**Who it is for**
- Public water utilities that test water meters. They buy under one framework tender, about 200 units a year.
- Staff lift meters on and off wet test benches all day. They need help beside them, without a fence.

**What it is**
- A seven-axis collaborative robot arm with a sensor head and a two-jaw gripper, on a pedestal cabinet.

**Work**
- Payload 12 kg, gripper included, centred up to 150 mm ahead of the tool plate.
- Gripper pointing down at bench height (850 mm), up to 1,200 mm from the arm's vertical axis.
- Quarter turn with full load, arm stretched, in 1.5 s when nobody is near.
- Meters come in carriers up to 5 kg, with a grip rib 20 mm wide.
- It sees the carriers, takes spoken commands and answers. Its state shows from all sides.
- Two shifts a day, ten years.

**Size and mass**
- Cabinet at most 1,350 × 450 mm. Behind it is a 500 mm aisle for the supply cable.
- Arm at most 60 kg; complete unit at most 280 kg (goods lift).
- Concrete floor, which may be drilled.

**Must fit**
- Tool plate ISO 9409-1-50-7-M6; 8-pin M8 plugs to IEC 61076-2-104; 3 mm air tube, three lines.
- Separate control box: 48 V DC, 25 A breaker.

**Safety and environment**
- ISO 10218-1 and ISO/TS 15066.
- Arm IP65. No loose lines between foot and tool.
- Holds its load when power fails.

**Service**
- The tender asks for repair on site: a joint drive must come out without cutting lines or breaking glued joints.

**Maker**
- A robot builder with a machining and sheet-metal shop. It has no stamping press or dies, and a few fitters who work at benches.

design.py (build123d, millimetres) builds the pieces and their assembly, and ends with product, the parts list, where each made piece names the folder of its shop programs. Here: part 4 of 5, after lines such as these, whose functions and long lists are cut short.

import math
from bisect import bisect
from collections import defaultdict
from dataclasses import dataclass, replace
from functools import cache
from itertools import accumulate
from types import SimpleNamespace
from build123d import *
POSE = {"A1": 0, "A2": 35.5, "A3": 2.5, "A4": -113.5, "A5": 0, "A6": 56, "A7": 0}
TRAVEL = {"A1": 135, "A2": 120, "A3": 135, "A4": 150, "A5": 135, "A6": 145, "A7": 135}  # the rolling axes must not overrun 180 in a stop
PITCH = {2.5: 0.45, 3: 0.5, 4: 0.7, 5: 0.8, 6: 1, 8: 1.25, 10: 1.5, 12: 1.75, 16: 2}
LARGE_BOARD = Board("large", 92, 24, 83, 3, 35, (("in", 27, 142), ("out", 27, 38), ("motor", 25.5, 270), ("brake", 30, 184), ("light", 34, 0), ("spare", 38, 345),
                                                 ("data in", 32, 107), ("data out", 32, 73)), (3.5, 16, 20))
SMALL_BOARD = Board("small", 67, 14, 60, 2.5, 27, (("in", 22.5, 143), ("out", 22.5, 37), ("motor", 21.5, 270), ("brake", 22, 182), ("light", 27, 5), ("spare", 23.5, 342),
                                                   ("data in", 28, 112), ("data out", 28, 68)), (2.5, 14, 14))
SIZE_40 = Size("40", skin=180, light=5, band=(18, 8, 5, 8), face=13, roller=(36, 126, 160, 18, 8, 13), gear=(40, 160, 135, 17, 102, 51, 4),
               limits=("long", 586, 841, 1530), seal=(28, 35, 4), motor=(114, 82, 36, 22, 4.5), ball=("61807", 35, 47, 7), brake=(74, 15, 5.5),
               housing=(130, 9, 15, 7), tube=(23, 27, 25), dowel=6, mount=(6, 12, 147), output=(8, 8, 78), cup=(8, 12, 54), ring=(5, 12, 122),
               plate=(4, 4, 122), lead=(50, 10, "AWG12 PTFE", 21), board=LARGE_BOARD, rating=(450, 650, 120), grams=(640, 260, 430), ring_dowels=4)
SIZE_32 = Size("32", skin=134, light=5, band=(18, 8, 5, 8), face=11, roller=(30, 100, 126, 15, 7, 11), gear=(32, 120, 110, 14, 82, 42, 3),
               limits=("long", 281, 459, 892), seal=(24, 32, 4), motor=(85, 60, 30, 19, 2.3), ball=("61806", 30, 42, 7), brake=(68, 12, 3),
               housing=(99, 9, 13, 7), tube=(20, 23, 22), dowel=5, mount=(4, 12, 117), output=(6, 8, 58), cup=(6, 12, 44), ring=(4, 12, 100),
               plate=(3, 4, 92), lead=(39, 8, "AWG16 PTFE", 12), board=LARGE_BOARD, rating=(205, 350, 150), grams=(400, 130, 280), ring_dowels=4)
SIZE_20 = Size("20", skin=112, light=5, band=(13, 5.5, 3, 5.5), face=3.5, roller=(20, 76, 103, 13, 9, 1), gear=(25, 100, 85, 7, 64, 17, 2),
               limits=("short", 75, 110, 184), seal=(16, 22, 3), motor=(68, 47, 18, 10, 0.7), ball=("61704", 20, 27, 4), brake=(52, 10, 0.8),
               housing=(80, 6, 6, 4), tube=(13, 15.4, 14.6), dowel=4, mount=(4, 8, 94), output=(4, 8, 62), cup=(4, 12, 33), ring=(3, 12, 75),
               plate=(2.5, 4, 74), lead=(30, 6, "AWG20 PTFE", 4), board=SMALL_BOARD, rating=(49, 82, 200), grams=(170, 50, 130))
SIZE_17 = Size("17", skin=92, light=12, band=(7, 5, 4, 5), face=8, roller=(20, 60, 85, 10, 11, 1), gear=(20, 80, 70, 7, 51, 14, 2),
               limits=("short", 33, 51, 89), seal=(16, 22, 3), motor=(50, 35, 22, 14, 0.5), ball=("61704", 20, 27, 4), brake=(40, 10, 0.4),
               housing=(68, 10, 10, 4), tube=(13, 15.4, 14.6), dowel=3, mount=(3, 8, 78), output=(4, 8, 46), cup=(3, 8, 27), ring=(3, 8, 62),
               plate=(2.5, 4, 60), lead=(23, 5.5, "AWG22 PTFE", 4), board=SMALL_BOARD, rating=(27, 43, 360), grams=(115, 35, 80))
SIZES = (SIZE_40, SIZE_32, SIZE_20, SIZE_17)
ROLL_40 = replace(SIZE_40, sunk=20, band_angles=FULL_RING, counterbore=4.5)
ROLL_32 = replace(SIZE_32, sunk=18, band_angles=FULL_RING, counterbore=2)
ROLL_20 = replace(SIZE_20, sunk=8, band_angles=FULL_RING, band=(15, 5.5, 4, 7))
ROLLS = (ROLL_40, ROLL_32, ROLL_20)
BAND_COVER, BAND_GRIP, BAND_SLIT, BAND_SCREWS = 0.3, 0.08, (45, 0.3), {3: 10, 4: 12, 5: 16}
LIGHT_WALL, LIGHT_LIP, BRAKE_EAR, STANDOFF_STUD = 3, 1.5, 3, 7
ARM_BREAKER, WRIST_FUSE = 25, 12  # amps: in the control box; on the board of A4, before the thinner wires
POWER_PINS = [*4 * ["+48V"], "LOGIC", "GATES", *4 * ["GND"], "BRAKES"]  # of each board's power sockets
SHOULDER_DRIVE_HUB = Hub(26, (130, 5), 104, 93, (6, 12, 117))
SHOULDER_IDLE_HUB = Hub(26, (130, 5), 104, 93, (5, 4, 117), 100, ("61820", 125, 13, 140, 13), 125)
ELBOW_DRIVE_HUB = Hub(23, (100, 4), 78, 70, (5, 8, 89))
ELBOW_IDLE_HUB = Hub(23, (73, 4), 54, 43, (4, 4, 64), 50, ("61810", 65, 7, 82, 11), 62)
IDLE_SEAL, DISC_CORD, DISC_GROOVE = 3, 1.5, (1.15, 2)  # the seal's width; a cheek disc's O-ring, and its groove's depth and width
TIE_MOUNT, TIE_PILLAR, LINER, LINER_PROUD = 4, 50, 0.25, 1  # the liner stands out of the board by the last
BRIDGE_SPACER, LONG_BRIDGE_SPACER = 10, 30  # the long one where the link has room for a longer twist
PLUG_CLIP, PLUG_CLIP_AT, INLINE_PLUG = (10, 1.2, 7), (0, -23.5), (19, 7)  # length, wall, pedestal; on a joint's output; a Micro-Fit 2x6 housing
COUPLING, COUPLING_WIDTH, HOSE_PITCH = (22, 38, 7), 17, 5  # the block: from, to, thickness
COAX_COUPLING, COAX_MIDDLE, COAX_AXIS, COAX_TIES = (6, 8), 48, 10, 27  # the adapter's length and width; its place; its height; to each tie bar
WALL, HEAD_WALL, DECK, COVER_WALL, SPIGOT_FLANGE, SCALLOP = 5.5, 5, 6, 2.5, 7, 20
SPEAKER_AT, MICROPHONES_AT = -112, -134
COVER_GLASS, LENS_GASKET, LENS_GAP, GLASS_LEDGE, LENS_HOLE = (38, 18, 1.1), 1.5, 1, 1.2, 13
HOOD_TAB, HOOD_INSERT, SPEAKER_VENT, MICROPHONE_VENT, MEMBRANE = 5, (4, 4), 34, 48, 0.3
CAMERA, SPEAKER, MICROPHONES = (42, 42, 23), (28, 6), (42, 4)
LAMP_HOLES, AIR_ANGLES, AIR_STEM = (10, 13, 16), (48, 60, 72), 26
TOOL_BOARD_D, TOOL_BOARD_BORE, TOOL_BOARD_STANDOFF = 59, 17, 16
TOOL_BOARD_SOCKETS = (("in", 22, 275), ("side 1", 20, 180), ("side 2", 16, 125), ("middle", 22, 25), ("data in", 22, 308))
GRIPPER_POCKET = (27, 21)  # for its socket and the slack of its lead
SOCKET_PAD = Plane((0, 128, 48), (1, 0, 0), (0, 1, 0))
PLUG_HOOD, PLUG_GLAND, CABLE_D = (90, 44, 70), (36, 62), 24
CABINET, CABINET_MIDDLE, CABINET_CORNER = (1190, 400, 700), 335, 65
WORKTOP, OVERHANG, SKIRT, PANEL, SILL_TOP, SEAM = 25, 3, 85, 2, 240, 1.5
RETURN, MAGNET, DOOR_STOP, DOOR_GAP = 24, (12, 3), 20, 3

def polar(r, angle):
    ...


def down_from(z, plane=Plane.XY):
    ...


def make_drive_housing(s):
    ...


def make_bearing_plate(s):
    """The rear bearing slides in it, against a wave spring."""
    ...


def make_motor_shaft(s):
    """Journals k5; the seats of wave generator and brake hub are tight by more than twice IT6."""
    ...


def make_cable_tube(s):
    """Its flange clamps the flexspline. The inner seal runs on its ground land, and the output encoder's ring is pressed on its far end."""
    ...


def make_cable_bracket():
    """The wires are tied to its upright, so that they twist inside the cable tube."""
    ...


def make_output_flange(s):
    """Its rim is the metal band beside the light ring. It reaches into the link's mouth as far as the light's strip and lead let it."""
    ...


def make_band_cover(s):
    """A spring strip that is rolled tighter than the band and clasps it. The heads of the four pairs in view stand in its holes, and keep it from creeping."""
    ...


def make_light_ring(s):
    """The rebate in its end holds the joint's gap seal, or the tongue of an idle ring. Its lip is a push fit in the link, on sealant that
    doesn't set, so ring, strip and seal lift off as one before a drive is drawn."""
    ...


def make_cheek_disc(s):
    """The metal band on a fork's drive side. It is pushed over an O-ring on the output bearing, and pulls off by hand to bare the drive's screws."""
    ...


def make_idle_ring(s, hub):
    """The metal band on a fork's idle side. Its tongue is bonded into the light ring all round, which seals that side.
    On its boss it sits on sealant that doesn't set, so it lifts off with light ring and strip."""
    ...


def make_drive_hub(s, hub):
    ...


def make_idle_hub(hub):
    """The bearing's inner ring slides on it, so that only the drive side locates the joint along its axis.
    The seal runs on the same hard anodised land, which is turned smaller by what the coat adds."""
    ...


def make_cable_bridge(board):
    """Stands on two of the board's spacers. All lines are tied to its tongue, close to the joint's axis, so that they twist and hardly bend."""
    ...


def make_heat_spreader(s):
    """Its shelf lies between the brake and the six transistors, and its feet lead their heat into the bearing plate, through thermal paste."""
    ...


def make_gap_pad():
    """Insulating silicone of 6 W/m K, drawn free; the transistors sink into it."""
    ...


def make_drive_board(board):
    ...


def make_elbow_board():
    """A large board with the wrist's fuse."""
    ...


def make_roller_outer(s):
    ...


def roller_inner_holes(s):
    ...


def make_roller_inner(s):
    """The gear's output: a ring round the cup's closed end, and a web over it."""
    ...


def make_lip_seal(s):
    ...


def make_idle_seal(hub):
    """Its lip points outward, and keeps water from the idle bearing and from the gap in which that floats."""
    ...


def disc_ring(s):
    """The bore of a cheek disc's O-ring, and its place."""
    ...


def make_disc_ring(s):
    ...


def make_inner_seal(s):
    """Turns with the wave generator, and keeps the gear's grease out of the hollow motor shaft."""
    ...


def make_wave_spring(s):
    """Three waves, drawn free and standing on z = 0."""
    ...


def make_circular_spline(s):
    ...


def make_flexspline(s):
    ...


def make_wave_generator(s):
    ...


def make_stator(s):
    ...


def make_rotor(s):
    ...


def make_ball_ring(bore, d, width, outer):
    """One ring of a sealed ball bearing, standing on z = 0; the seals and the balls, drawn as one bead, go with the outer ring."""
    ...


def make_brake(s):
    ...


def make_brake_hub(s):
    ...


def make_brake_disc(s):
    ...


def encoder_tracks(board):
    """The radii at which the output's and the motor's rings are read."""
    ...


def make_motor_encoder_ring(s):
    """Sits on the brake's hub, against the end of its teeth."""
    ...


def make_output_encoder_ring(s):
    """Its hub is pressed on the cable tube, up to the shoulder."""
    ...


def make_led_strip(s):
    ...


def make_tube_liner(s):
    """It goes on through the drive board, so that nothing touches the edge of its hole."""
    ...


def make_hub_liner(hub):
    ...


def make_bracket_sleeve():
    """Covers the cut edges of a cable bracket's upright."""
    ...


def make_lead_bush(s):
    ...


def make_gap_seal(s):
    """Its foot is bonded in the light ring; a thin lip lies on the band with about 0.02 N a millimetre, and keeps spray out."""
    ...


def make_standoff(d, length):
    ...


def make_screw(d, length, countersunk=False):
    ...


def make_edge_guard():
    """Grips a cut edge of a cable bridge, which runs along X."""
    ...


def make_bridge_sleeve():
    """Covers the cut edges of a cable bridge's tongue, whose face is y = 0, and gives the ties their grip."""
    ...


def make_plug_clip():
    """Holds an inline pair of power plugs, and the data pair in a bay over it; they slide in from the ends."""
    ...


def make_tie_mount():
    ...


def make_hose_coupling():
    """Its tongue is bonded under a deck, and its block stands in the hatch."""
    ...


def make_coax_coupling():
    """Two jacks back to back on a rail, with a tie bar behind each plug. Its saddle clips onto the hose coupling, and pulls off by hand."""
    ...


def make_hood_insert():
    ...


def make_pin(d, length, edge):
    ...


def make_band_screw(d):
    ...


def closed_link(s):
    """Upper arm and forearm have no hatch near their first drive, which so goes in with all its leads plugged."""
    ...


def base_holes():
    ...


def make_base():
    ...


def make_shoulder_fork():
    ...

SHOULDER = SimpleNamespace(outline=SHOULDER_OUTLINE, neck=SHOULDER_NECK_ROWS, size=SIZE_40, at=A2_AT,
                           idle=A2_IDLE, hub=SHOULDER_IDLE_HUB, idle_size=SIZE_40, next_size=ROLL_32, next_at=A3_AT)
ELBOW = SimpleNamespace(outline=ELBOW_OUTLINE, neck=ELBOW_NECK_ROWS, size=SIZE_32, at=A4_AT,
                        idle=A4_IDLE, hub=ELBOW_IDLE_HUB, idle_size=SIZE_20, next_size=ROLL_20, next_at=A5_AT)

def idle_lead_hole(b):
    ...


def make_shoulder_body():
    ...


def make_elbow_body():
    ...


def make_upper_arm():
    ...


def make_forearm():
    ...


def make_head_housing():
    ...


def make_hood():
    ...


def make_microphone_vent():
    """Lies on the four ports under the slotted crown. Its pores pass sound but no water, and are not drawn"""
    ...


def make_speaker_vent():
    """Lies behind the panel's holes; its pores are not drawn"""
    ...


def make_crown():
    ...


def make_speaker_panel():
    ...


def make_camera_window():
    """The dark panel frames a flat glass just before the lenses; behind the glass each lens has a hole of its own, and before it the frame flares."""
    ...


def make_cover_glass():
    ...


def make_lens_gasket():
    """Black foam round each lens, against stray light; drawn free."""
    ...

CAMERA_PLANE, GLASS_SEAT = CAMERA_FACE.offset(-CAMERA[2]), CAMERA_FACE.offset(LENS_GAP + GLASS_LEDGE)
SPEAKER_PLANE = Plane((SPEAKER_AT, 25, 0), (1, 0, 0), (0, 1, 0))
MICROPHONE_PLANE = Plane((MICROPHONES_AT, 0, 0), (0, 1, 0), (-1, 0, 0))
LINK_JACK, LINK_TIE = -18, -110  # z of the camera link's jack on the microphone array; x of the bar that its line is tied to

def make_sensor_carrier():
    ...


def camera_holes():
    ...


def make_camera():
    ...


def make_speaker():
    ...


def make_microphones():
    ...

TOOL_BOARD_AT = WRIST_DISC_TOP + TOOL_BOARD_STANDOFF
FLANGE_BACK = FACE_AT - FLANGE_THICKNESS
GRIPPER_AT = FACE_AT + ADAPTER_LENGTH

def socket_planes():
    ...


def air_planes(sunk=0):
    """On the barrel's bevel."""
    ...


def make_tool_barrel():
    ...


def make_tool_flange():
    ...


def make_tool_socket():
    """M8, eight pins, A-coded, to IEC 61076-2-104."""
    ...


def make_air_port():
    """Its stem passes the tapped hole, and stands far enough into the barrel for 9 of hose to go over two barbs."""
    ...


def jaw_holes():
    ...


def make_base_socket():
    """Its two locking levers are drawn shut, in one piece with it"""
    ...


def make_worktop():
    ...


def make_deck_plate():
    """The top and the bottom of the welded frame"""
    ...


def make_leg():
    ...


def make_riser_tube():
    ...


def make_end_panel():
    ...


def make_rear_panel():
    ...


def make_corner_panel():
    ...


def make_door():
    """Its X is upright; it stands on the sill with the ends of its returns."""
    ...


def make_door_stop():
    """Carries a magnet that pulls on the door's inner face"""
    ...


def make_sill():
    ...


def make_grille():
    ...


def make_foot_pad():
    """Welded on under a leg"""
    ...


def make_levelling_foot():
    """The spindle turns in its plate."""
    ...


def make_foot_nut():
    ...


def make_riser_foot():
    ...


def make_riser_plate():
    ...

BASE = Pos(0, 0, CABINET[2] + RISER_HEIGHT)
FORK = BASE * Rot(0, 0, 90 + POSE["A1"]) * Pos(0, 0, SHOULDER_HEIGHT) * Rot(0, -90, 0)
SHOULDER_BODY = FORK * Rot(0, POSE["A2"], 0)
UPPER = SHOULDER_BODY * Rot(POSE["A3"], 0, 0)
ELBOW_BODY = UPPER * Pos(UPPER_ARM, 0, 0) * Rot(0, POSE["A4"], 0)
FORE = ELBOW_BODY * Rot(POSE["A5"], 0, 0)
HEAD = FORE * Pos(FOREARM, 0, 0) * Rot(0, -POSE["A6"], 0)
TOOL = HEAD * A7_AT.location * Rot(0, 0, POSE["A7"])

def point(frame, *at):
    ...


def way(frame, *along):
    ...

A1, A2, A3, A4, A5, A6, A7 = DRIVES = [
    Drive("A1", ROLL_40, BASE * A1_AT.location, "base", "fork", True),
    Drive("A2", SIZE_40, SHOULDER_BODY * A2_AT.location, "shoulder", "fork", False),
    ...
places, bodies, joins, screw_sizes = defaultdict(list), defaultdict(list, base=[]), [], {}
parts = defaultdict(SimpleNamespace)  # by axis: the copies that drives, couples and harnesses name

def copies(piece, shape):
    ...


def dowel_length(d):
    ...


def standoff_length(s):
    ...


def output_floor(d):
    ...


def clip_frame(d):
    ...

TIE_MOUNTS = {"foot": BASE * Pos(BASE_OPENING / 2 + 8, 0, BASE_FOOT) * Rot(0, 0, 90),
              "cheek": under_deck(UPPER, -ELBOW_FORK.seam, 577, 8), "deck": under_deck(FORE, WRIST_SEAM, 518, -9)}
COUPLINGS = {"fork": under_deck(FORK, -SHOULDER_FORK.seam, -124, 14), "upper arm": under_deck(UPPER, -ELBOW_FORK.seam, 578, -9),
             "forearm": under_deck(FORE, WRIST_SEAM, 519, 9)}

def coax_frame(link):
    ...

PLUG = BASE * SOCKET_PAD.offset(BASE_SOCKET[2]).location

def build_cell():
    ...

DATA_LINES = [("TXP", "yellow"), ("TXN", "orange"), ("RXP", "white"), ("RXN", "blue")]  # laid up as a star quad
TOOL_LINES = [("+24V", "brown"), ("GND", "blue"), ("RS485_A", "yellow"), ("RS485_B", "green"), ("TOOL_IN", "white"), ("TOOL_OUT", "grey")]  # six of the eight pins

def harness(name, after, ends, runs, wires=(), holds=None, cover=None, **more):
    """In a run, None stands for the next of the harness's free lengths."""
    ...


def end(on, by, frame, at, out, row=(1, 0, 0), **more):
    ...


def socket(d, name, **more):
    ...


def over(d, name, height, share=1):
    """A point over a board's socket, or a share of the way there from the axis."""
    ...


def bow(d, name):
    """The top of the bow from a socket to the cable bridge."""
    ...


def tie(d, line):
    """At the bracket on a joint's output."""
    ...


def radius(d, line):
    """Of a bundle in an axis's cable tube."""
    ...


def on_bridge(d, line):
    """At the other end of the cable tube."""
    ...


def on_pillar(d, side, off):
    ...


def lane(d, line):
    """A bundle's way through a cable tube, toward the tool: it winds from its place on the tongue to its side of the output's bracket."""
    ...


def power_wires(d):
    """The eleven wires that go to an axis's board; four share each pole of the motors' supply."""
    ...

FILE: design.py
def data_wires(first="OUT"):
    """Crossed: each transmitter goes to the other end's receiver."""
    return [[f"{first}_{net}>IN_{DATA_LINES[k ^ 2][0]}", f"a.{k + 1}", f"b.{(k ^ 2) + 1}", f"AWG28 PTFE flex {colour}", 0.02] for k, (net, colour) in enumerate(DATA_LINES)]


def three_wires(signal):
    return [[net, f"a.{pin}", f"b.{pin}", f"AWG28 PTFE {colour}", 0.3] for pin, (net, colour) in enumerate((("+5V", "red"), ("GND", "black"), (signal, "green")), 1)]


def drive_leads(d):
    s, p, at = d.size, parts[d.name], d.at
    r, _, wire, amps = s.lead
    notch, fitted = s.board.notch + 4, p.board
    return [harness(f"{d.name} motor", fitted, {"a": end(p.stator, "lead", at, (0, -r, s.end + 1.5), (0, 0, -1)), "b": socket(d, "motor", by="screw")},
                    [["a", None, point(at, 0, -max(r, notch), s.board_at + 2), "b"]],
                    [[f"PH_{phase}", f"a.{pin}", f"b.{pin}", f"{wire} {colour}", amps] for pin, (phase, colour) in enumerate(zip("UVW", ("brown", "black", "grey")), 1)]),
            harness(f"{d.name} brake", fitted, {"a": end(p.brake, "lead", at, (-s.brake[0] / 2, 0, s.brake_end + 3), (-1, 0, 0), (0, 1, 0)), "b": socket(d, "brake")},
                    [["a", None, point(at, -notch - 3, 0, s.board_at - 6), over(d, "brake", 14, 1.25), "b"]],
                    [[net, f"a.{pin}", f"b.{pin}", "AWG26 PTFE blue", 0.2] for pin, net in enumerate(("COIL", "BRAKE"), 1)]),
            light_lead(d)]


def light_lead(d):
    """In a closed link and in the elbow it is threaded and plugged to the board on the bench, and the strip is plugged to it at the link's mouth."""
    s, p, closed = d.size, parts[d.name], closed_link(d.size) or d is A4
    hole = s.mount[2] / 2
    ends = {"a": end(p.led, "JST SH 3" if closed else "lead", d.mouth, (hole, 0, s.rim + 0.5), (0, 0, -1), (0, 1, 0), **({} if closed else {"pitch": 0.8})),
            "b": socket(d, "light", fitted_in_place=True)}
    return harness(f"{d.name} light", on_bench(d) if closed else p.led, ends,
                   [["a", None, point(d.at, hole, 0, s.back), point(d.mouth, hole, 0, s.seat_end - 6), point(d.at, hole - 4, 0, s.board_at), over(d, "light", 15, 1.2), "b"]], three_wires("LIGHT"))


def idle_light(d, b, frame):
    """The elbow's is plugged to the board on the bench, and drawn through its hole by a cord as the drive goes in."""
    idle, led, hole = frame * b.idle.location, parts[f"{d.name} idle"].led, idle_lead_hole(b).spots[0][0]
    by, more = ("JST SH 3", {"fitted_in_place": True}) if d is A4 else ("lead", {"pitch": 0.8})
    ends = {"a": end(led, by, idle, (hole, 0, b.idle_size.rim + 0.5), (0, 0, -1), (0, 1, 0), **more),
            "b": socket(d, "spare", fitted_in_place=d is A2, keyed="by a blue sleeve")}
    return harness(f"{d.name} idle light", on_bench(d) if d is A4 else led, ends, [["a", None, over(d, "spare", 13, 1.15), "b"]], three_wires("SPARE"))


def on_mount(name, d, side=0):
    return {"tie": parts[name].mount, "at": point(TIE_MOUNTS[name], 0, side, TIE_MOUNT + d / 2), "along": way(TIE_MOUNTS[name], 1, 0, 0)}


def along(frame, spots, z=0):
    return [point(frame, x, y, z) for x, y in spots]


FORK_WAY = [(-175, -45), (-125, -92), (-70, -121), (-25, -124)]


def inlet():
    pad, earth = BASE * SOCKET_PAD.location, BASE * base_holes()["earth"].places()[0]
    return [harness("Power inlet", "Base socket-1", {"a": end("Base socket-1", "lead", pad, (-6, 6, -2 * WALL), (0, 0, -1)), "b": socket(A1, "in")},
                    [["a", None, over(A1, "in", 35, 1.8), "b"]], power_wires(A1)),
            harness("Data inlet", "Base socket-1", {"a": end("Base socket-1", "lead", pad, (-4, -6, -2 * WALL), (0, 0, -1)), "b": socket(A1, "data in")},
                    [["a", None, over(A1, "data in", 20, 1.5), "b"]], data_wires("BOX"), cover="twisted"),
            harness("Earth", "Earth screw-1", {"a": end("Base socket-1", "lead", pad, (-20, -4, -2 * WALL), (0, 0, -1)),
                                               "b": end("Earth screw-1", "ring M4", earth, (0, 0, 0), (-1, 0.25, 0), (0, 0, 1))},
                    [["a", None, point(BASE, -42, 76, 70), "b"]], [["PE", "a.1", "b.1", "2.5 mm2 green-yellow"]])]


def inline(d, line, out):
    """One half of the pair of plugs in the clip on an axis's output; its wires leave along X, or against it."""
    z = PLUG_CLIP[2] + INLINE_PLUG[1] / 2 + (INLINE_PLUG[1] + PLUG_CLIP[1]) * (line == "data")
    return end(parts[d.name].clip, "Micro-Fit 2x2" if line == "data" else "Micro-Fit 2x6", clip_frame(d), (0, 0, z), (out, 0, 0), (0, 1, 0),
               **({"amps": 6.5} if (d, line) == (A4, "power") else {}))


def arrives(d):
    """The side of the clip on which the bus arrives."""
    return -1 if d is A4 else 1


def later(after, items):
    """Ends and holds that are plugged or closed at another step than their harness is laid."""
    return {key: {**item, "after": after} for key, item in items.items()}


def inward_runs(d, line):
    return [[d.name, None, *lane(d, line), "last"], ["last", None, bow(d, "data in" if line == "data" else "in"), "b"]]


def bus_tail(a, d, line):
    """The tail of A4 or A5: connected, tied and threaded on the bench. Its inline housing goes on outside the joint, at the clip."""
    p, data, title = parts[d.name], line == "data", line.title()
    pair = {**inline(d, line, -arrives(d)), "fitted_in_place": True, "mates": f"{title} {a.name} to {d.name}.b"}
    ends = {**later(p.bracket, {"a": pair}), "b": socket(d, "data in" if data else "in")}
    loop = [point(d.out, -arrives(d) * x, y, output_floor(d) + z + 3 * data) for x, y, z in ((22, -14, 17), (14, 3, 25))]
    wires = ([[f"IN_{net}", f"a.{pin}", f"b.{pin}", f"AWG28 PTFE flex {DATA_LINES[pin - 1 ^ 2][1]}", 0.02] for pin, (net, _) in enumerate(DATA_LINES, 1)] if data else
             [[net.split(">")[-1], *rest] for net, *rest in power_wires(d)])
    return harness(f"{title} tail {d.name}", on_bench(d), ends, [["a", None, *loop, d.name], *inward_runs(d, line)], wires,
                   {**later(p.bracket, {d.name: tie(d, line)}), "last": on_bridge(d, line)}, "twisted" if data else None)


def on_bench(d):
    """The step after which a drive is wired, before it goes into its link."""
    return parts[d.name].pillar if closed_link(d.size) else f"@{d.name} bridge"


def bus_link(a, b, line):
    """Power or EtherCAT from one axis's board to the next. It is tied at both ends of each cable tube, and twists between these ties."""
    data = line == "data"
    out, into = ("data out", "data in") if data else ("out", "in")
    half, z = radius(A6 if b is A7 else b, line), 6 * data
    holds, runs = {}, []
    if a.outward:
        holds |= {"first": on_bridge(a, line), a.name: tie(a, line)}
        runs += [["a", None, bow(a, out), "first"], ["first", None, *lane(a, line), a.name]]
    if closed_link(a.size):
        mount = "cheek" if a is A3 else "deck"
        holds |= {"pillar": on_pillar(a, *((4.2, 0) if data else (0, 2.9 + half))), mount: on_mount(mount, 2 * half + 0.8, (4.8 if a is A3 else -4.8) * data)}
        runs += [["a", None, "pillar"], ["pillar", None, point(UPPER, 480, -55, -z - 9) if a is A3 else point(FORE, 420, 75, -z - 9), mount]]
    runs.append({"A1": ["A1", None, *along(FORK, FORK_WAY, z + 4), "A2"],
                 "A2": ["a", None, *along(SHOULDER_BODY, [(31, 70), (42, 60), (60, 53)][2 * data:], 15 + 2 * z), point(SHOULDER_BODY, 88, 36, 10 + z), "A3"],
                 "A3": ["cheek", None, point(UPPER, 640, -101 - z / 2, -20), "b"],
                 "A4": ["a", None, point(ELBOW_BODY, 55, 45, 12 + z), point(ELBOW_BODY, 78, 32, -18 + z), point(ELBOW_BODY, 92 - z, 36, 2), "b"],
                 "A5": ["deck", None, point(FORE, 580, 136, -6 - z), point(FORE, 645, 149, -12 if data else 14), "b"],
                 "A6": ["A6", None, *along(HEAD, [(-22, 40), (-46, 34)], -z), "b"]}[a.name])
    ends = {"a": socket(a, out), "b": inline(b, line, arrives(b)) if b in (A4, A5) else socket(b, into, fitted_in_place=True)}
    if b in (A2, A3):
        holds |= {b.name: tie(b, line), "last": on_bridge(b, line)}
        runs += inward_runs(b, line)
    # What a link hides is plugged and tied on the bench, before its drive goes in; the rest follows as the arm grows.
    joined = f"@{b.housed}" if b in (A3, A5, A7) else parts[b.name].bracket
    first, early = ((on_bench(a), ("a", "pillar")) if a in (A3, A4, A5) else (on_bench(b), ("b", "last")) if b is A3 else
                    (parts[a.name].bracket, ("a", "first", a.name)))
    for key, item in (ends | holds).items():
        if key not in early and a is not A4:  # the elbow's leads are plugged in the open, while the forearm is held off its spigot
            item["after"] = {b.name: parts[b.name].bracket, "cheek": parts[a.name].bracket}.get(key, joined)
    return harness(f"{line.title()} {a.name} to {b.name}", first, ends, runs, data_wires() if data else power_wires(b), holds, "twisted" if data else None)


def tool_link(line):
    """The tool board needs only LOGIC."""
    data = line == "data"
    out, (_, r, angle) = "data out" if data else "out", TOOL_BOARD_SOCKETS[-data]
    wires = data_wires() if data else [[net, f"a.{POWER_PINS.index(net) + 1}", f"b.{pin}", f"AWG24 PTFE flex {colour}", 0.4]
                                       for pin, (net, colour) in enumerate((("LOGIC", "violet"), ("GND", "black")), 1)]
    ends = {"a": socket(A7, out), "b": {"board": "Tool board-1", "ref": "J5" if data else "J1", "fitted_in_place": True, "after": "Tool board-1"}}
    runs = [["a", None, bow(A7, out), "first"], ["first", None, *lane(A7, line), "A7"], ["A7", None, point(TOOL, *polar(0.6 * r, angle + 15), TOOL_BOARD_AT + 17), "b"]]
    holds = {"first": on_bridge(A7, line), "A7": tie(A7, line)}
    return harness(f"{line.title()} A7 to tool", parts["A7"].bracket, ends, runs, wires, holds, "twisted" if data else None)


def bus():
    return [link for line in ("power", "data")
            for link in (*(bus_link(a, b, line) for a, b in zip(DRIVES, DRIVES[1:])), bus_tail(A3, A4, line), bus_tail(A4, A5, line), tool_link(line))]


def tool_wires():
    return [[net, f"a.{pin}", f"b.{pin}", f"AWG28 PTFE {colour}", 0.6] for pin, (net, colour) in enumerate(TOOL_LINES, 1)]


def gripper_lead():
    """Its M8 plug is screwed on before the adapter, at whatever angle the socket's key stands; its slack curls up in the gripper's pocket."""
    floor = GRIPPER_AT + GRIPPER_POCKET[1]
    ends = {"a": end("Tool socket-3", "M8 8", TOOL, (0, 0, FLANGE_BACK + 7), (0, 0, 1)), "b": end("Gripper-1", "JST GH 6", TOOL, (0, -8, floor), (0, 0, -1))}
    curl = [point(TOOL, *polar(9, angle), floor - 10) for angle in (0, 90, 180)]
    return harness("Gripper", "Tool dowel-1", ends, [["a", None, *curl, "b"]], tool_wires())


def tool_leads():
    leads = []
    for k, (plane, (_, r, angle)) in enumerate(zip((*socket_planes(), down_from(FLANGE_BACK)), TOOL_BOARD_SOCKETS[1:]), 1):
        leads.append(harness(f"Tool socket {k}", "Tool board-1", {"a": end(f"Tool socket-{k}", "lead", TOOL * plane.location, (0, 0, -8), (0, 0, -1), pitch=0.9),
                                                                   "b": {"board": "Tool board-1", "ref": f"J{k + 1}", "keyed": "all three are wired alike"}},
                             [["a", None, "b"]], tool_wires()))
    return leads


def sensor_leads():
    array, camera, speaker = (HEAD * plane.location for plane in (MICROPHONE_PLANE, CAMERA_PLANE, SPEAKER_PLANE))

    def on_array(y):
        return end("Microphone array-1", "solder", HEAD, (MICROPHONES_AT, y, -10), (1, 0, 0), (0, 1, 0), pitch=1.27)

    return [harness("Sensors", "@sensors", {"a": on_array(0), "b": socket(A7, "spare", keyed="by a blue sleeve")}, [["a", None, "b"]], three_wires("SPARE")),
            harness("Camera", "Microphone array-1", {"a": on_array(-9), "b": end("Camera-1", "lead", camera, (8, -CAMERA[1] / 2, 5), (0, -1, 0))},
                    [["a", None, point(HEAD, -104, -26, -10), "b"]], cables=[{"kind": "USB cable", "d": 2, "from": "a", "to": "b", "amps": 0.3}]),
            harness("Loudspeaker", "Microphone array-1", {"a": on_array(9), "b": end("Loudspeaker-1", "lead", speaker, (0, SPEAKER[0] / 2 - 4, 1.5), (0, 1, 0))},
                    [["a", None, point(HEAD, -116, 18, -23), "b"]], [[net, f"a.{pin}", f"b.{pin}", "AWG28 PTFE white", 0.3] for pin, net in enumerate(("SOUND+", "SOUND-"), 1)])]


def past_bridge(d):
    """Hoses and camera line go straight on beside the bridge's tongue."""
    return [point(d.at, x, 2, d.size.board_top - z) for x, z in ((7, LONG_BRIDGE_SPACER), (12, 2 * LONG_BRIDGE_SPACER))]


def through_arm(line):
    """The four lengths of a line that passes all the boards: where each is laid, begun and closed, its holds and its runs."""
    side = 1 if line == "air" else -1
    ties, tongues, lanes = ({d.name: how(d, line) for d in DRIVES} for how in (tie, on_bridge, lane))
    fork, cheek = (parts[d.name].bracket if line == "air" else parts[d.driven].coax for d in (A2, A4))
    wrist = along(HEAD, [(-18, 41), (-48, 30)], -4)
    return [("base", parts["A1"].bracket, "Base socket-1", parts["fork"].hoses if line == "air" else fork,
             {"foot": on_mount("foot", 2 * radius(A1, line) + 1, 2.5 - 2.5 * side), "first": tongues["A1"], "A1": ties["A1"]},
             [["a", None, point(BASE, 55, 52 + 3 * side, 26 + 4 * side), "foot"], ["foot", None, point(BASE, 70, -38, 16), point(BASE, 16, -16, 12), "first"],
              ["first", None, *lanes["A1"], "A1"], ["A1", None, *along(FORK, FORK_WAY[:1], -12), "b"]]),
            ("shoulder", on_bench(A3), *(("@upper arm", "@upper arm") if line == "air" else (fork, cheek)),
             {**later("@upper arm", {"A2": ties["A2"], "first": tongues["A2"]}), "last": tongues["A3"]},
             [["a", None, *along(FORK, FORK_WAY[3:], -4), "A2"], ["A2", None, *lanes["A2"], "first"],
              ["first", None, *along(SHOULDER_BODY, [(22, 72), (60, 58), (90, 28), (125, 0)], -1), *lanes["A3"], "last"],
              ["last", None, point(UPPER, 480, -45, 9), "b"]]),
            ("elbow", on_bench(A4), cheek, "@forearm", {**later(parts["A4"].bracket, {"A4": ties["A4"]}), "last": tongues["A4"]},
             [["a", None, point(UPPER, 678, -112, 4), "A4"], ["A4", None, *lanes["A4"], "last"],
              ["last", None, *along(ELBOW_BODY, [(18, 60), (52, 48), (76, 18)], -1), *lanes["A5"], *past_bridge(A5), point(FORE, 420, 70, 9), "b"]]),
            ("wrist", "Tool board-1", "Tool board-1", "Tool board-1", {},
             [["a", None, *along(FORE, [(640, 153), (682, 156)], -2), *lanes["A6"], *wrist]]) if line == "air" else
            ("wrist", parts["A6"].board, parts["A6"].bracket, "@sensors", later(on_bench(A6), {"first": tongues["A6"]}),
             [["a", None, *along(FORE, [(640, 153), (688, 157)], 0), "first"], ["first", None, *lanes["A6"], *wrist, point(HEAD, -80, 12, -22), "b"]])]


LINE_LINKS = (None, "fork", "upper arm", "forearm", None)  # whose couplings each length runs between


def air_lines():
    """Three hoses beside the wires."""
    def at_coupling(link, out):
        return end(parts[link].hoses, "fitting", COUPLINGS[link], (COUPLING[out > 0], 0, COUPLING[2] / 2 + 0.5), (out, 0, 0), (0, 1, 0), pitch=HOSE_PITCH)

    def curl(k):
        """The slack that lets the barrel be held off while the hoses are pushed on."""
        return [point(TOOL, *polar(r, AIR_ANGLES[k - 1] + angle), z) for r, angle, z in ((4, 110, 47), (15, 130, 58), (21, 185, 57), (15, 240, 48), (11, 320, 45))]

    lines = []
    for (name, laid, begun, closed, holds, runs), start, stop in zip(through_arm("air"), LINE_LINKS, LINE_LINKS[1:]):
        ends = later(begun, {"a": at_coupling(start, 1) if start else
                             end("Base socket-1", "fitting", BASE * SOCKET_PAD.location, (18, 0, -2 * WALL), (0, 0, -1), (0, 1, 0), pitch=HOSE_PITCH)})
        if stop:
            ends["b"] = {**at_coupling(stop, -1), "after": closed}
        else:
            ends |= {f"b{k}": end(f"Air port-{k}", "fitting", TOOL * plane.location, (0, 0, -AIR_STEM), (0, 0, -1)) for k, plane in enumerate(air_planes(), 1)}
            holds |= {"first": on_bridge(A7, "air"), "A7": tie(A7, "air")}
            runs = [[*runs[0], point(HEAD, -68, 19, -15), point(HEAD, -82, 9, -10), "first"], ["first", None, *lane(A7, "air"), "A7"], *(["A7", None, *curl(k), f"b{k}"] for k in (1, 2, 3))]
        lines.append(harness(f"Air {name}", laid, ends, runs, holds=holds,
                             cables=[{"kind": "PU hose 3x2, torsion-rated", "d": 3, "from": "a", "to": "b" if stop else f"b{k}"} for k in (1, 2, 3)]))
    return lines


def camera_link():
    """One thin coaxial line takes depth and sound to the base socket's coaxial contact, and the arm cable's coaxial core on to the control box.
    All its plugs lock, and a tie behind each keeps twist and pull off it."""
    def at_coupling(link, out):
        frame = coax_frame(link)
        return (end(parts[link].coax, "MMCX", frame, (out * COAX_COUPLING[0] / 2, 0, COAX_AXIS), (out, 0, 0), (0, 1, 0), keyed="by its way out"),
                {"tie": parts[link].coax, "at": point(frame, out * COAX_TIES, 0, COAX_AXIS), "along": way(frame, 1, 0, 0)})

    in_head = (end("Microphone array-1", "MMCX", HEAD, (MICROPHONES_AT, 0, LINK_JACK), (1, 0, 0), (0, 0, 1)),
               {"tie": "Sensor carrier-1", "at": point(HEAD, LINK_TIE, 0, LINK_JACK), "along": way(HEAD, 1, 0, 0)})
    lines = []
    for (name, laid, begun, closed, holds, runs), start, stop in zip(through_arm("coax"), LINE_LINKS, LINE_LINKS[1:]):
        first = end("Base socket-1", "SMA", BASE * SOCKET_PAD.location, (7, -6, -2 * WALL), (0, 0, -1))
        if start:
            first, relief = at_coupling(start, 1)
            holds, runs = holds | later(begun, {"tie a": relief}), [["a", None, "tie a"], ["tie a", *runs[0][1:]], *runs[1:]]
        last, relief = at_coupling(stop, -1) if stop else in_head
        holds, runs = holds | later(closed, {"tie b": relief}), [*runs[:-1], [*runs[-1][:-1], "tie b"], ["tie b", None, "b"]]
        lines.append(harness(f"Camera link {name}", laid, later(begun, {"a": first}) | later(closed, {"b": last}), runs, holds=holds,
                             cables=[{"kind": "micro coax, torsion-rated", "d": 0.8, "from": "a", "to": "b"}]))
    return lines


def arm_cable():
    """It hangs down behind the cabinet, and goes on to the control box."""
    return harness("Arm cable", "Arm plug-1", {"a": {**end("Base socket-1", "heavy-duty", PLUG, (0, 0, PLUG_HOOD[2] + PLUG_GLAND[1]), (0, 0, 1)), "drawn": "Arm plug-1"},
                                               "b": {"by": "open", "at": [CABINET_MIDDLE, 560, CABLE_D / 2 + 1], "out": [-1, 0, 0]}},
                   [["a", None, [0, 424, 839], [0, 565, 676], [0, 565, 505], [50, 560, 150], "b"]],
                   cables=[{"kind": "black hybrid robot cable, 3x6 with three control cores, Ethernet, camera line and air", "d": CABLE_D, "from": "a", "to": "b", "amps": ARM_BREAKER}])


def harnesses():
    return [*(lead for d in DRIVES for lead in drive_leads(d)), idle_light(A2, SHOULDER, SHOULDER_BODY), idle_light(A4, ELBOW, ELBOW_BODY),
            *inlet(), *bus(), *tool_leads(), gripper_lead(), *sensor_leads(), *air_lines(), *camera_link(), arm_cable()]


# ================================================================ the parts list
WHITE, DARK, SATIN = "#f1f2f5 paint", "#24272b paint", "anodised aluminium"


def made(material, finish, *names):
    return {name: {"folder": name.lower().replace(" ", "_"), "material": material, "finish": finish} for name in names}


def bought(what, material, finish, grams=None, threads=()):
    return {"bought": what, "material": material, "finish": finish, **({"grams": grams} if grams else {}), **({"threads": list(threads)} if threads else {})}


def tapped(*patterns):
    return [thread for holes in patterns if "tapped" in holes.kind for thread in holes.threads()]


def thread(male, d, z0, z1):
    return {"male": male, "d": d, "pitch": PITCH[d], "from": [0, 0, z0], "to": [0, 0, z1]}


def drive_pieces(s):
    n, (stator_grams, rotor_grams, brake_grams) = s.name, s.grams
    gear = f"strain wave reducer set, size {s.gear[0]}, {s.gear[1]}:1, " + "{} cup, {} N m average, {} repeated, {} momentary".format(*s.limits)
    motor = f"frameless brushless motor {s.motor[0]} x {s.motor[2]}, 48 V, {s.motor[4]} N m"
    roller = f"crossed roller output bearing, race {s.roller[1]}, {s.roller[2]} x {s.roller[3]}, with flanged inner ring and mounting holes"
    brake = f"spring-applied brake {s.brake[2]} N m, 48 V coil, with splined hub"
    return {**made("aluminium 6061-T6", "aluminium", f"Drive housing {n}", f"Bearing plate {n}"),
            **made("alloy steel 42CrMo4", "steel", f"Motor shaft {n}", f"Cable tube {n}"),
            **made("PC", "#a8dcff plastic", f"Light ring {n}"),
            **{f"{piece} {n}": bought(gear, "alloy steel 42CrMo4", "steel") for piece in ("Circular spline", "Flexspline", "Wave generator")},
            f"Stator {n}": bought(motor, "electrical steel M270-35A", "copper", stator_grams),
            f"Rotor {n}": bought(motor, "steel C45", "steel", rotor_grams),
            f"Roller bearing outer {n}": bought(roller, "bearing steel 100Cr6", "steel"),
            f"Roller bearing inner {n}": bought(roller, "bearing steel 100Cr6", "steel", threads=tapped(*roller_inner_holes(s))),
            f"Brake {n}": bought(brake, "steel C45", "blackened steel", round(0.85 * brake_grams)),
            f"Brake disc {n}": bought(brake, "steel C45", "steel", round(0.1 * brake_grams)),
            f"Brake hub {n}": bought(brake, "steel C45", "steel", round(0.05 * brake_grams)),
            **{f"{side} encoder ring {n}": bought(f"absolute reflective code ring on a hub, 24 bits, track {2 * track:g}", "stainless steel 430", "stainless steel")
               for side, track in zip(("Output", "Motor"), encoder_tracks(s.board))},
            f"Inner seal {n}": bought("radial shaft seal {} x {} x {}".format(*s.seal), "rubber FKM", "black rubber"),
            f"Wave spring {s.ball[2]}": {**bought(f"wave spring washer for a {s.ball[2]} mm bearing bore", "spring steel", "blackened steel"), "flexible": True},
            f"Lip seal {n}": bought(f"radial shaft seal {s.roller[1]} x {s.roller[1] + 8} x 3", "rubber NBR", "black rubber"),
            f"Lead bush {n}": bought(f"insulating sleeve {s.lead[1]} x 0.5", "PA6", "white plastic"),
            f"Tube liner {n}": bought(f"thin-walled sleeving {s.tube[0]} x {LINER}, cut to length", "PA6", "white plastic"),
            f"Gap seal {n}": bought(f"axial lip seal {s.skin - 2 * LIGHT_WALL}, low-friction coated", "rubber FKM", "black rubber"),
            f"LED strip {n}": bought(f"addressable RGB LED strip, 5 V {s.skin / 120:.1f} W, ring of {s.skin - 2 * LIGHT_WALL} mm, with lead or JST SH socket", "PET", "#38b6ff plastic"),
            **ball_pieces(s.ball[0]), **standoff_piece(s.board.screw, standoff_length(s))}


def standoff_piece(d, length):
    return {f"Standoff M{d}x{length}": bought(f"hexagon spacer M{d} x {length}, male and female", "brass C360", "brass", threads=[
        thread(True, d, 0, -STANDOFF_STUD), thread(False, d, length, length - 6)])}


def ball_pieces(name):
    return {f"Bearing {name} {race}": bought(f"ball bearing {name}-2RS", "bearing steel 100Cr6", "steel") for race in ("outer", "inner")}


def parts_list():
    gripper = "servo gripper, motor and self-locking gearbox with rack, 24 V 12 W, 190 N, 12 mm a jaw"
    connector = "modular industrial connector, 48 V 40 A with three control, Ethernet, coaxial and air contacts, two levers, IP65"
    forks = [f"{title} {piece}" for title in ("Shoulder", "Elbow") for piece in ("drive hub", "idle hub")]
    bands = [f"{title} {piece}" for title in ("Shoulder", "Elbow") for piece in ("cheek disc", "idle ring")]
    return {**made("aluminium A356", WHITE, "Base", "Shoulder fork", "Shoulder body", "Upper arm", "Elbow body", "Forearm", "Head housing"),
            **made("PC-ABS", WHITE, "Shoulder cover", "Elbow drive cover", "Elbow idle cover", "Wrist cover"), **made("PA12", WHITE, "Hood", "Crown", "Speaker panel"),
            **made("foam", "#9a9da3 plastic", "Shoulder gasket", "Elbow drive gasket", "Elbow idle gasket", "Wrist gasket"),  # cellular EPDM
            **made("PA12", "grey plastic", "Sensor carrier"), **made("resin", "#22262b plastic", "Camera window"), **made("foam", "black rubber", "Lens gasket"),
            **{name: piece for s in SIZES for name, piece in drive_pieces(s).items()},
            **made("aluminium 7075-T6", SATIN, *(f"Output flange {s.name}" for s in ROLLS), "Head flange"),
            **{name: {**piece, "flexible": True} for s in ROLLS for name, piece in made("stainless spring steel 301", "stainless steel", f"Band cover {s.name}").items()},
            **made("aluminium 7075-T6", "aluminium", *forks, "Wrist disc"),
            **made("aluminium 6061-T6", SATIN, *bands, "Tool barrel", "Gripper adapter"), **made("aluminium 7075-T6", "dark grey anodised aluminium", "Finger"),
            **made("stainless steel 303", "stainless steel", "Tool flange"), **made("rubber NBR", "black rubber", "Finger pad"),
            **made("stainless steel 304", "stainless steel", "Cable bracket", "Cable bridge large", "Cable bridge small"),
            **made("aluminium 6061-T6", "aluminium", "Heat spreader 40", "Heat spreader 32"), **made("silicone", "#8fa3b8 plastic", "Gap pad"),
            **made("FR4", "green", "Drive board large", "Drive board elbow", "Drive board small", "Tool board"),
            **made("mild steel S235", WHITE, "Deck plate", "Leg", "Foot pad", "Door stop"), **made("mild steel S235", DARK, "Worktop", "Riser foot", "Riser tube", "Riser plate"),
            **made("steel DC01", WHITE, "Rear panel", "End panel", "Corner panel", "Sill", "Grille", "Door"),
            **ball_pieces(SHOULDER_IDLE_HUB.bearing[0]), **ball_pieces(ELBOW_IDLE_HUB.bearing[0]),
            "Camera": bought("stereo depth camera 42 x 42 x 23, 5 V 1.5 W", "aluminium 6061-T6", "aluminium", 60, tapped(camera_holes())),
            "Loudspeaker": bought("loudspeaker 28 mm, 8 ohm 1 W", "ABS", "black plastic", 8),
            "Microphone array": bought("four-microphone array module with amplifier and camera link, 5 V", "FR4", "green", 9),
            "Tool socket": bought("panel socket M8, 8 pins, A-coded, with leads", "brass C360", "nickel", 9, [thread(True, 10, 0, -8)]),
            "Air port": bought("push-in bulkhead fitting for 3 mm tube, M3, with barbed stem", "brass C360", "#2f7fd0 plastic", None, [thread(True, 3, 0, -3)]),
            "Gripper": bought(gripper, "aluminium 6061-T6", "#e4e4ea plastic", 680), "Jaw": bought(gripper, "steel C45", "blackened steel", 40, tapped(jaw_holes())),
            "Base socket": bought(connector, "zinc", "black paint", 210), "Arm plug": bought(connector, "aluminium A380", "#33363b paint", 420),
            "Levelling foot": bought("levelling foot M16 x 100, 80 mm plate with an ear for an M12 anchor", "mild steel S235", "blackened steel", threads=[thread(True, 16, 18, SKIRT + 30)]),
            **{f"{title} hub liner": bought(f"thin-walled sleeving {b.hub.bore} x {LINER}, cut to length", "PA6", "white plastic")
               for title, b in (("Shoulder", SHOULDER), ("Elbow", ELBOW))},
            **{f"{title} idle seal": bought(f"radial shaft seal {b.hub.pilot} x {b.hub.seal} x {IDLE_SEAL}", "rubber NBR", "black rubber")
               for title, b in (("Shoulder", SHOULDER), ("Elbow", ELBOW))},
            **{f"{title} disc O-ring": bought(f"O-ring {math.floor(disc_ring(b.size)[0])} x {DISC_CORD}", "rubber NBR", "black rubber")
               for title, b in (("Shoulder", SHOULDER), ("Elbow", ELBOW))},
            "Edge guard": bought("adhesive-lined nylon grommet edging for 1.5 mm sheet, cut to 10", "PA6", "white plastic"),
            "Bridge sleeve": bought("adhesive-lined heat-shrink end cap, 6 long", "TPE", "black rubber"),
            "Plug clip": bought("holder for inline Micro-Fit housings, bonded", "PA6", "black plastic"),
            "Bracket sleeve": bought("adhesive-lined heat-shrink end cap, 11 long", "TPE", "black rubber"),
            "Cover spacer": bought("spacer ring 3.2 x 5 x 1", "stainless steel 304", "stainless steel"),
            **{f"{title} vent": bought(f"self-adhesive acoustic vent of water-repellent polyester, {d} mm, IP67", "PET", "black plastic")
               for title, d in (("Microphone", MICROPHONE_VENT), ("Speaker", SPEAKER_VENT))},
            "Snap stud": bought("ball stud M3, 3.2 mm ball", "stainless steel 303", "stainless steel", threads=[thread(True, 3, 0, -5)]),
            "Snap socket": {**bought("snap socket for a 3.2 mm ball, 40 N to pull off", "PA6", "white plastic"), "flexible": True},
            **standoff_piece(2.5, TOOL_BOARD_STANDOFF), **standoff_piece(LARGE_BOARD.screw, TIE_PILLAR), **standoff_piece(SMALL_BOARD.screw, TIE_PILLAR),
            "Hose coupling": bought("three-way push-in union for 3 mm tube, with mounting tab", "PBT-GF30", "black plastic"),
            "Coax coupling": bought("coaxial adapter, snap-lock MMCX jack to jack, on a clip with a strain relief rail", "PBT-GF30", "black plastic"),
            **{name: piece for board in (LARGE_BOARD, SMALL_BOARD) for length in (BRIDGE_SPACER, LONG_BRIDGE_SPACER)
               for name, piece in standoff_piece(board.screw, length).items()},
            "Tie mount": bought("cable tie mount 12 x 12, bonded", "PA6", "white plastic"),
            "Foot nut": {"bought": "ISO4032 M16"}, "Door magnet": {"bought": "MAGNET 12x3"}, "Hood screw": {"bought": "ISO4762 M3x10"},
            "Hood insert": {"bought": f"INSERT M3x{HOOD_INSERT[1]}"},
            "Cover glass": bought("flat optical window {} x {} x {}, anti-reflection coated on both faces".format(*COVER_GLASS), "glass", "clear"),
            **{f"Band screw M{d}": {"bought": f"ISO10642 M{d}x{length}", "finish": "zinc steel"} for d, length in BAND_SCREWS.items()},
            **{f"Dowel {s.dowel}x{dowel_length(s.dowel)}": {"bought": f"ISO2338 {s.dowel}x{dowel_length(s.dowel)}"} for s in SIZES},
            "Base dowel": {"bought": "ISO2338 8x20"}, "Tool dowel": {"bought": "ISO2338 6x20"}, "Earth screw": {"bought": "ISO4762 M4x8"},
            **{name: {"bought": f"ISO4762 M{d}x{length}"} for name, (d, length) in screw_sizes.items()}}


def hinges(d):
    """An axis, and its motor's rotor."""
    on, moves = (d.housed, d.driven) if d.outward else (d.driven, d.housed)
    axis = way(d.at, 0, 0, 1 if d.outward else -1)
    return [{"name": d.name, "type": "hinge", "on": on, "moves": moves, "at": point(d.at, 0, 0, d.size.back / 2), "axis": axis,
             "range": [-TRAVEL[d.name] - POSE[d.name], TRAVEL[d.name] - POSE[d.name]]},
            {"name": d.rotor, "type": "hinge", "on": d.housed, "moves": d.rotor, "at": point(d.at, 0, 0, d.size.floor), "axis": way(d.at, 0, 0, 1)}]


def move(seconds, *angles):
    return {"move": {name: angle - POSE[name] for name, angle in zip(POSE, angles)}, "seconds": seconds}


if __name__ == "__main__":
    order = build_cell()
    assembly = Compound(children=[
        *copies("Deck plate", make_deck_plate()),  # Deck plate
        *copies("Leg", make_leg()),  # Leg
        *copies("Foot pad", make_foot_pad()),  # Foot pad
        *copies("Rear panel", make_rear_panel()),  # Rear panel
        *copies("End panel", make_end_panel()),  # End panel
        *copies("Corner panel", make_corner_panel()),  # Corner panel
        *copies("Sill", make_sill()),  # Sill
        *copies("Grille", make_grille()),  # Grille
        *copies("Door stop", make_door_stop()),  # Door stop
        *copies("Levelling foot", make_levelling_foot()),  # Levelling foot
        *copies("Foot nut", make_foot_nut()),  # Foot nut
        *copies("Riser foot", make_riser_foot()),  # Riser foot
        *copies("Riser tube", make_riser_tube()),  # Riser tube
        *copies("Riser plate", make_riser_plate()),  # Riser plate
        *copies("Base dowel", make_pin(8, 20, 0.8)),  # Base dowel
        *copies("Worktop", make_worktop()),  # Worktop
        *copies("Door magnet", make_pin(*MAGNET, 0.2)),  # Door magnet
        *copies("Door", make_door()),  # Door
        *copies("Drive housing 40", make_drive_housing(SIZE_40)),  # Drive housing 40
        *copies("Stator 40", make_stator(SIZE_40)),  # Stator 40
        *copies("Bearing plate 40", make_bearing_plate(SIZE_40)),  # Bearing plate 40
        *copies("Circular spline 40", make_circular_spline(SIZE_40)),  # Circular spline 40

        *copies("Roller bearing outer 40", make_roller_outer(SIZE_40)),  # Roller bearing outer 40
        *copies("Lip seal 40", make_lip_seal(SIZE_40)),  # Lip seal 40
        *copies("Brake 40", make_brake(SIZE_40)),  # Brake 40
        *copies("Motor shaft 40", make_motor_shaft(SIZE_40)),  # Motor shaft 40
        *copies("Rotor 40", make_rotor(SIZE_40)),  # Rotor 40
        *copies("Wave generator 40", make_wave_generator(SIZE_40)),  # Wave generator 40
        *copies("Brake disc 40", make_brake_disc(SIZE_40)),  # Brake disc 40
        *copies("Brake hub 40", make_brake_hub(SIZE_40)),  # Brake hub 40
        *copies("Inner seal 40", make_inner_seal(SIZE_40)),  # Inner seal 40
        *copies("Wave spring 47", make_wave_spring(SIZE_40)),  # Wave spring 47
        *copies("Motor encoder ring 40", make_motor_encoder_ring(SIZE_40)),  # Motor encoder ring 40
        *copies("Roller bearing inner 40", make_roller_inner(SIZE_40)),  # Roller bearing inner 40
        *copies("Flexspline 40", make_flexspline(SIZE_40)),  # Flexspline 40
        *copies("Cable tube 40", make_cable_tube(SIZE_40)),  # Cable tube 40
        *copies("Output encoder ring 40", make_output_encoder_ring(SIZE_40)),  # Output encoder ring 40
        *copies("Bearing 61807 outer", make_ball_ring(*SIZE_40.ball[1:], True)),  # Bearing 61807 outer
        *copies("Bearing 61807 inner", make_ball_ring(*SIZE_40.ball[1:], False)),  # Bearing 61807 inner
        *copies("Standoff M3x17", make_standoff(3, 17)),  # Standoff M3x17
        *copies("Drive board large", make_drive_board(LARGE_BOARD)),  # Drive board large
        *copies("Lead bush 40", make_lead_bush(SIZE_40)),  # Lead bush 40
        *copies("Tube liner 40", make_tube_liner(SIZE_40)),  # Tube liner 40
        *copies("Drive housing 32", make_drive_housing(SIZE_32)),  # Drive housing 32
        *copies("Stator 32", make_stator(SIZE_32)),  # Stator 32
        *copies("Bearing plate 32", make_bearing_plate(SIZE_32)),  # Bearing plate 32
        *copies("Circular spline 32", make_circular_spline(SIZE_32)),  # Circular spline 32
        *copies("Roller bearing outer 32", make_roller_outer(SIZE_32)),  # Roller bearing outer 32
        *copies("Lip seal 32", make_lip_seal(SIZE_32)),  # Lip seal 32
        *copies("Brake 32", make_brake(SIZE_32)),  # Brake 32
        *copies("Motor shaft 32", make_motor_shaft(SIZE_32)),  # Motor shaft 32
        *copies("Rotor 32", make_rotor(SIZE_32)),  # Rotor 32
        *copies("Wave generator 32", make_wave_generator(SIZE_32)),  # Wave generator 32
        *copies("Brake disc 32", make_brake_disc(SIZE_32)),  # Brake disc 32
        *copies("Brake hub 32", make_brake_hub(SIZE_32)),  # Brake hub 32
        *copies("Inner seal 32", make_inner_seal(SIZE_32)),  # Inner seal 32
        *copies("Wave spring 42", make_wave_spring(SIZE_32)),  # Wave spring 42
        *copies("Motor encoder ring 32", make_motor_encoder_ring(SIZE_32)),  # Motor encoder ring 32
        *copies("Roller bearing inner 32", make_roller_inner(SIZE_32)),  # Roller bearing inner 32
        *copies("Flexspline 32", make_flexspline(SIZE_32)),  # Flexspline 32
        *copies("Cable tube 32", make_cable_tube(SIZE_32)),  # Cable tube 32
        *copies("Output encoder ring 32", make_output_encoder_ring(SIZE_32)),  # Output encoder ring 32
        *copies("Bearing 61806 outer", make_ball_ring(*SIZE_32.ball[1:], True)),  # Bearing 61806 outer
        *copies("Bearing 61806 inner", make_ball_ring(*SIZE_32.ball[1:], False)),  # Bearing 61806 inner
        *copies("Standoff M3x14", make_standoff(3, 14)),  # Standoff M3x14
        *copies("Lead bush 32", make_lead_bush(SIZE_32)),  # Lead bush 32
        *copies("Tube liner 32", make_tube_liner(SIZE_32)),  # Tube liner 32
        *copies("Drive board elbow", make_elbow_board()),  # Drive board elbow
        *copies("Drive housing 20", make_drive_housing(SIZE_20)),  # Drive housing 20
        *copies("Stator 20", make_stator(SIZE_20)),  # Stator 20
        *copies("Bearing plate 20", make_bearing_plate(SIZE_20)),  # Bearing plate 20
        *copies("Circular spline 20", make_circular_spline(SIZE_20)),  # Circular spline 20
        *copies("Roller bearing outer 20", make_roller_outer(SIZE_20)),  # Roller bearing outer 20
        *copies("Lip seal 20", make_lip_seal(SIZE_20)),  # Lip seal 20
        *copies("Brake 20", make_brake(SIZE_20)),  # Brake 20
        *copies("Motor shaft 20", make_motor_shaft(SIZE_20)),  # Motor shaft 20
        *copies("Rotor 20", make_rotor(SIZE_20)),  # Rotor 20
        *copies("Wave generator 20", make_wave_generator(SIZE_20)),  # Wave generator 20
        *copies("Brake disc 20", make_brake_disc(SIZE_20)),  # Brake disc 20
        *copies("Brake hub 20", make_brake_hub(SIZE_20)),  # Brake hub 20
        *copies("Inner seal 20", make_inner_seal(SIZE_20)),  # Inner seal 20
        *copies("Wave spring 27", make_wave_spring(SIZE_20)),  # Wave spring 27
        *copies("Motor encoder ring 20", make_motor_encoder_ring(SIZE_20)),  # Motor encoder ring 20
        *copies("Roller bearing inner 20", make_roller_inner(SIZE_20)),  # Roller bearing inner 20
        *copies("Flexspline 20", make_flexspline(SIZE_20)),  # Flexspline 20
        *copies("Cable tube 20", make_cable_tube(SIZE_20)),  # Cable tube 20
        *copies("Output encoder ring 20", make_output_encoder_ring(SIZE_20)),  # Output encoder ring 20
        *copies("Bearing 61704 outer", make_ball_ring(*SIZE_20.ball[1:], True)),  # Bearing 61704 outer
        *copies("Bearing 61704 inner", make_ball_ring(*SIZE_20.ball[1:], False)),  # Bearing 61704 inner
        *copies("Standoff M2.5x12", make_standoff(2.5, 12)),  # Standoff M2.5x12
        *copies("Drive board small", make_drive_board(SMALL_BOARD)),  # Drive board small
        *copies("Lead bush 20", make_lead_bush(SIZE_20)),  # Lead bush 20
        *copies("Tube liner 20", make_tube_liner(SIZE_20)),  # Tube liner 20
        *copies("Drive housing 17", make_drive_housing(SIZE_17)),  # Drive housing 17
        *copies("Stator 17", make_stator(SIZE_17)),  # Stator 17
        *copies("Bearing plate 17", make_bearing_plate(SIZE_17)),  # Bearing plate 17
        *copies("Circular spline 17", make_circular_spline(SIZE_17)),  # Circular spline 17
        *copies("Roller bearing outer 17", make_roller_outer(SIZE_17)),  # Roller bearing outer 17
        *copies("Lip seal 17", make_lip_seal(SIZE_17)),  # Lip seal 17
        *copies("Brake 17", make_brake(SIZE_17)),  # Brake 17
        *copies("Motor shaft 17", make_motor_shaft(SIZE_17)),  # Motor shaft 17
        *copies("Rotor 17", make_rotor(SIZE_17)),  # Rotor 17
        *copies("Wave generator 17", make_wave_generator(SIZE_17)),  # Wave generator 17
        *copies("Brake disc 17", make_brake_disc(SIZE_17)),  # Brake disc 17
        *copies("Brake hub 17", make_brake_hub(SIZE_17)),  # Brake hub 17
        *copies("Inner seal 17", make_inner_seal(SIZE_17)),  # Inner seal 17
        *copies("Motor encoder ring 17", make_motor_encoder_ring(SIZE_17)),  # Motor encoder ring 17
        *copies("Roller bearing inner 17", make_roller_inner(SIZE_17)),  # Roller bearing inner 17
        *copies("Flexspline 17", make_flexspline(SIZE_17)),  # Flexspline 17
        *copies("Cable tube 17", make_cable_tube(SIZE_17)),  # Cable tube 17
        *copies("Output encoder ring 17", make_output_encoder_ring(SIZE_17)),  # Output encoder ring 17
        *copies("Lead bush 17", make_lead_bush(SIZE_17)),  # Lead bush 17
        *copies("Tube liner 17", make_tube_liner(SIZE_17)),  # Tube liner 17
        *copies("Base", make_base()),  # Base
        *copies("Upper arm", make_upper_arm()),  # Upper arm
        *copies("Forearm", make_forearm()),  # Forearm
        *copies("Head housing", make_head_housing()),  # Head housing
        *copies("Shoulder body", make_shoulder_body()),  # Shoulder body
        *copies("Bearing 61820 outer", make_ball_ring(SHOULDER_IDLE_HUB.pilot, *SHOULDER_IDLE_HUB.bearing[1:3], True)),  # Bearing 61820 outer
        *copies("Bearing 61820 inner", make_ball_ring(SHOULDER_IDLE_HUB.pilot, *SHOULDER_IDLE_HUB.bearing[1:3], False)),  # Bearing 61820 inner
        *copies("Shoulder idle ring", make_idle_ring(SHOULDER.idle_size, SHOULDER_IDLE_HUB)),  # Shoulder idle ring
        *copies("Light ring 40", make_light_ring(SIZE_40)),  # Light ring 40
        *copies("LED strip 40", make_led_strip(SIZE_40)),  # LED strip 40
        *copies("Gap seal 40", make_gap_seal(SIZE_40)),  # Gap seal 40
        *copies("Shoulder cheek disc", make_cheek_disc(SHOULDER.size)),  # Shoulder cheek disc
        *copies("Tie mount", make_tie_mount()),  # Tie mount
        *copies("Hose coupling", make_hose_coupling()),  # Hose coupling
        *copies("Coax coupling", make_coax_coupling()),  # Coax coupling
        *copies("Cable bridge large", make_cable_bridge(LARGE_BOARD)),  # Cable bridge large
        *copies("Cable bridge small", make_cable_bridge(SMALL_BOARD)),  # Cable bridge small
        *copies("Bridge sleeve", make_bridge_sleeve()),  # Bridge sleeve
        *copies("Edge guard", make_edge_guard()),  # Edge guard
        *copies("Standoff M3x10", make_standoff(3, BRIDGE_SPACER)),  # Standoff M3x10
        *copies("Standoff M3x30", make_standoff(3, LONG_BRIDGE_SPACER)),  # Standoff M3x30
        *copies("Standoff M2.5x10", make_standoff(2.5, BRIDGE_SPACER)),  # Standoff M2.5x10
        *copies("Standoff M2.5x30", make_standoff(2.5, LONG_BRIDGE_SPACER)),  # Standoff M2.5x30
        *copies("Heat spreader 40", make_heat_spreader(SIZE_40)),  # Heat spreader 40
        *copies("Heat spreader 32", make_heat_spreader(SIZE_32)),  # Heat spreader 32
        *copies("Gap pad", make_gap_pad()),  # Gap pad
        *copies("Plug clip", make_plug_clip()),  # Plug clip
        *copies("Shoulder idle seal", make_idle_seal(SHOULDER_IDLE_HUB)),  # Shoulder idle seal
        *copies("Elbow idle seal", make_idle_seal(ELBOW_IDLE_HUB)),  # Elbow idle seal
        *copies("Shoulder disc O-ring", make_disc_ring(SHOULDER.size)),  # Shoulder disc O-ring
        *copies("Elbow disc O-ring", make_disc_ring(ELBOW.size)),  # Elbow disc O-ring
        *copies("Light ring 32", make_light_ring(SIZE_32)),  # Light ring 32
        *copies("LED strip 32", make_led_strip(SIZE_32)),  # LED strip 32
        *copies("Gap seal 32", make_gap_seal(SIZE_32)),  # Gap seal 32
        *copies("Output flange 32", make_output_flange(ROLL_32)),  # Output flange 32
        *copies("Band cover 32", make_band_cover(ROLL_32)),  # Band cover 32
        *copies("Cable bracket", make_cable_bracket()),  # Cable bracket
        *copies("Bracket sleeve", make_bracket_sleeve()),  # Bracket sleeve
        *copies("Elbow body", make_elbow_body()),  # Elbow body
        *copies("Bearing 61810 outer", make_ball_ring(ELBOW_IDLE_HUB.pilot, *ELBOW_IDLE_HUB.bearing[1:3], True)),  # Bearing 61810 outer
        *copies("Bearing 61810 inner", make_ball_ring(ELBOW_IDLE_HUB.pilot, *ELBOW_IDLE_HUB.bearing[1:3], False)),  # Bearing 61810 inner
        *copies("Elbow idle ring", make_idle_ring(ELBOW.idle_size, ELBOW_IDLE_HUB)),  # Elbow idle ring
        *copies("Elbow cheek disc", make_cheek_disc(ELBOW.size)),  # Elbow cheek disc
        *copies("Light ring 20", make_light_ring(SIZE_20)),  # Light ring 20
        *copies("LED strip 20", make_led_strip(SIZE_20)),  # LED strip 20
        *copies("Gap seal 20", make_gap_seal(SIZE_20)),  # Gap seal 20
        *copies("Output flange 20", make_output_flange(ROLL_20)),  # Output flange 20
        *copies("Band cover 20", make_band_cover(ROLL_20)),  # Band cover 20
        *copies("Head flange", make_output_flange(SIZE_20)),  # Head flange
        *copies("Light ring 17", make_light_ring(SIZE_17)),  # Light ring 17
        *copies("LED strip 17", make_led_strip(SIZE_17)),  # LED strip 17
        *copies("Gap seal 17", make_gap_seal(SIZE_17)),  # Gap seal 17
        *copies("Tool barrel", make_tool_barrel()),  # Tool barrel
        *copies("Tool socket", make_tool_socket()),  # Tool socket
        *copies("Air port", make_air_port()),  # Air port
        *copies("Tool flange", make_tool_flange()),  # Tool flange
        *copies("Sensor carrier", make_sensor_carrier()),  # Sensor carrier
        *copies("Camera", make_camera()),  # Camera
        *copies("Loudspeaker", make_speaker()),  # Loudspeaker
        *copies("Microphone array", make_microphones()),  # Microphone array
        *copies("Speaker panel", make_speaker_panel()),  # Speaker panel
        *copies("Speaker vent", make_speaker_vent()),  # Speaker vent
        *copies("Hood", make_hood()),  # Hood
        *copies("Microphone vent", make_microphone_vent()),  # Microphone vent
        *copies("Crown", make_crown()),  # Crown
        *copies("Camera window", make_camera_window()),  # Camera window
        *copies("Cover glass", make_cover_glass()),  # Cover glass
        *copies("Lens gasket", make_lens_gasket()),  # Lens gasket
        *copies("Hood insert", make_hood_insert()),  # Hood insert
        *copies("Output flange 40", make_output_flange(ROLL_40)),  # Output flange 40
        *copies("Band cover 40", make_band_cover(ROLL_40)),  # Band cover 40
        *copies("Base socket", make_base_socket()),  # Base socket
        *copies("Earth screw", make_screw(4, 8)),  # Earth screw
        *copies("Shoulder fork", make_shoulder_fork()),  # Shoulder fork
        *copies("Band screw M5", make_band_screw(5)),  # Band screw M5
        *copies("Shoulder idle hub", make_idle_hub(SHOULDER_IDLE_HUB)),  # Shoulder idle hub
        *copies("Shoulder hub liner", make_hub_liner(SHOULDER_IDLE_HUB)),  # Shoulder hub liner
        *copies("Shoulder drive hub", make_drive_hub(SHOULDER.size, SHOULDER_DRIVE_HUB)),  # Shoulder drive hub
        *copies("Elbow idle hub", make_idle_hub(ELBOW_IDLE_HUB)),  # Elbow idle hub
        *copies("Elbow hub liner", make_hub_liner(ELBOW_IDLE_HUB)),  # Elbow hub liner
        *copies("Elbow drive hub", make_drive_hub(ELBOW.size, ELBOW_DRIVE_HUB)),  # Elbow drive hub
        *copies("Band screw M4", make_band_screw(4)),  # Band screw M4
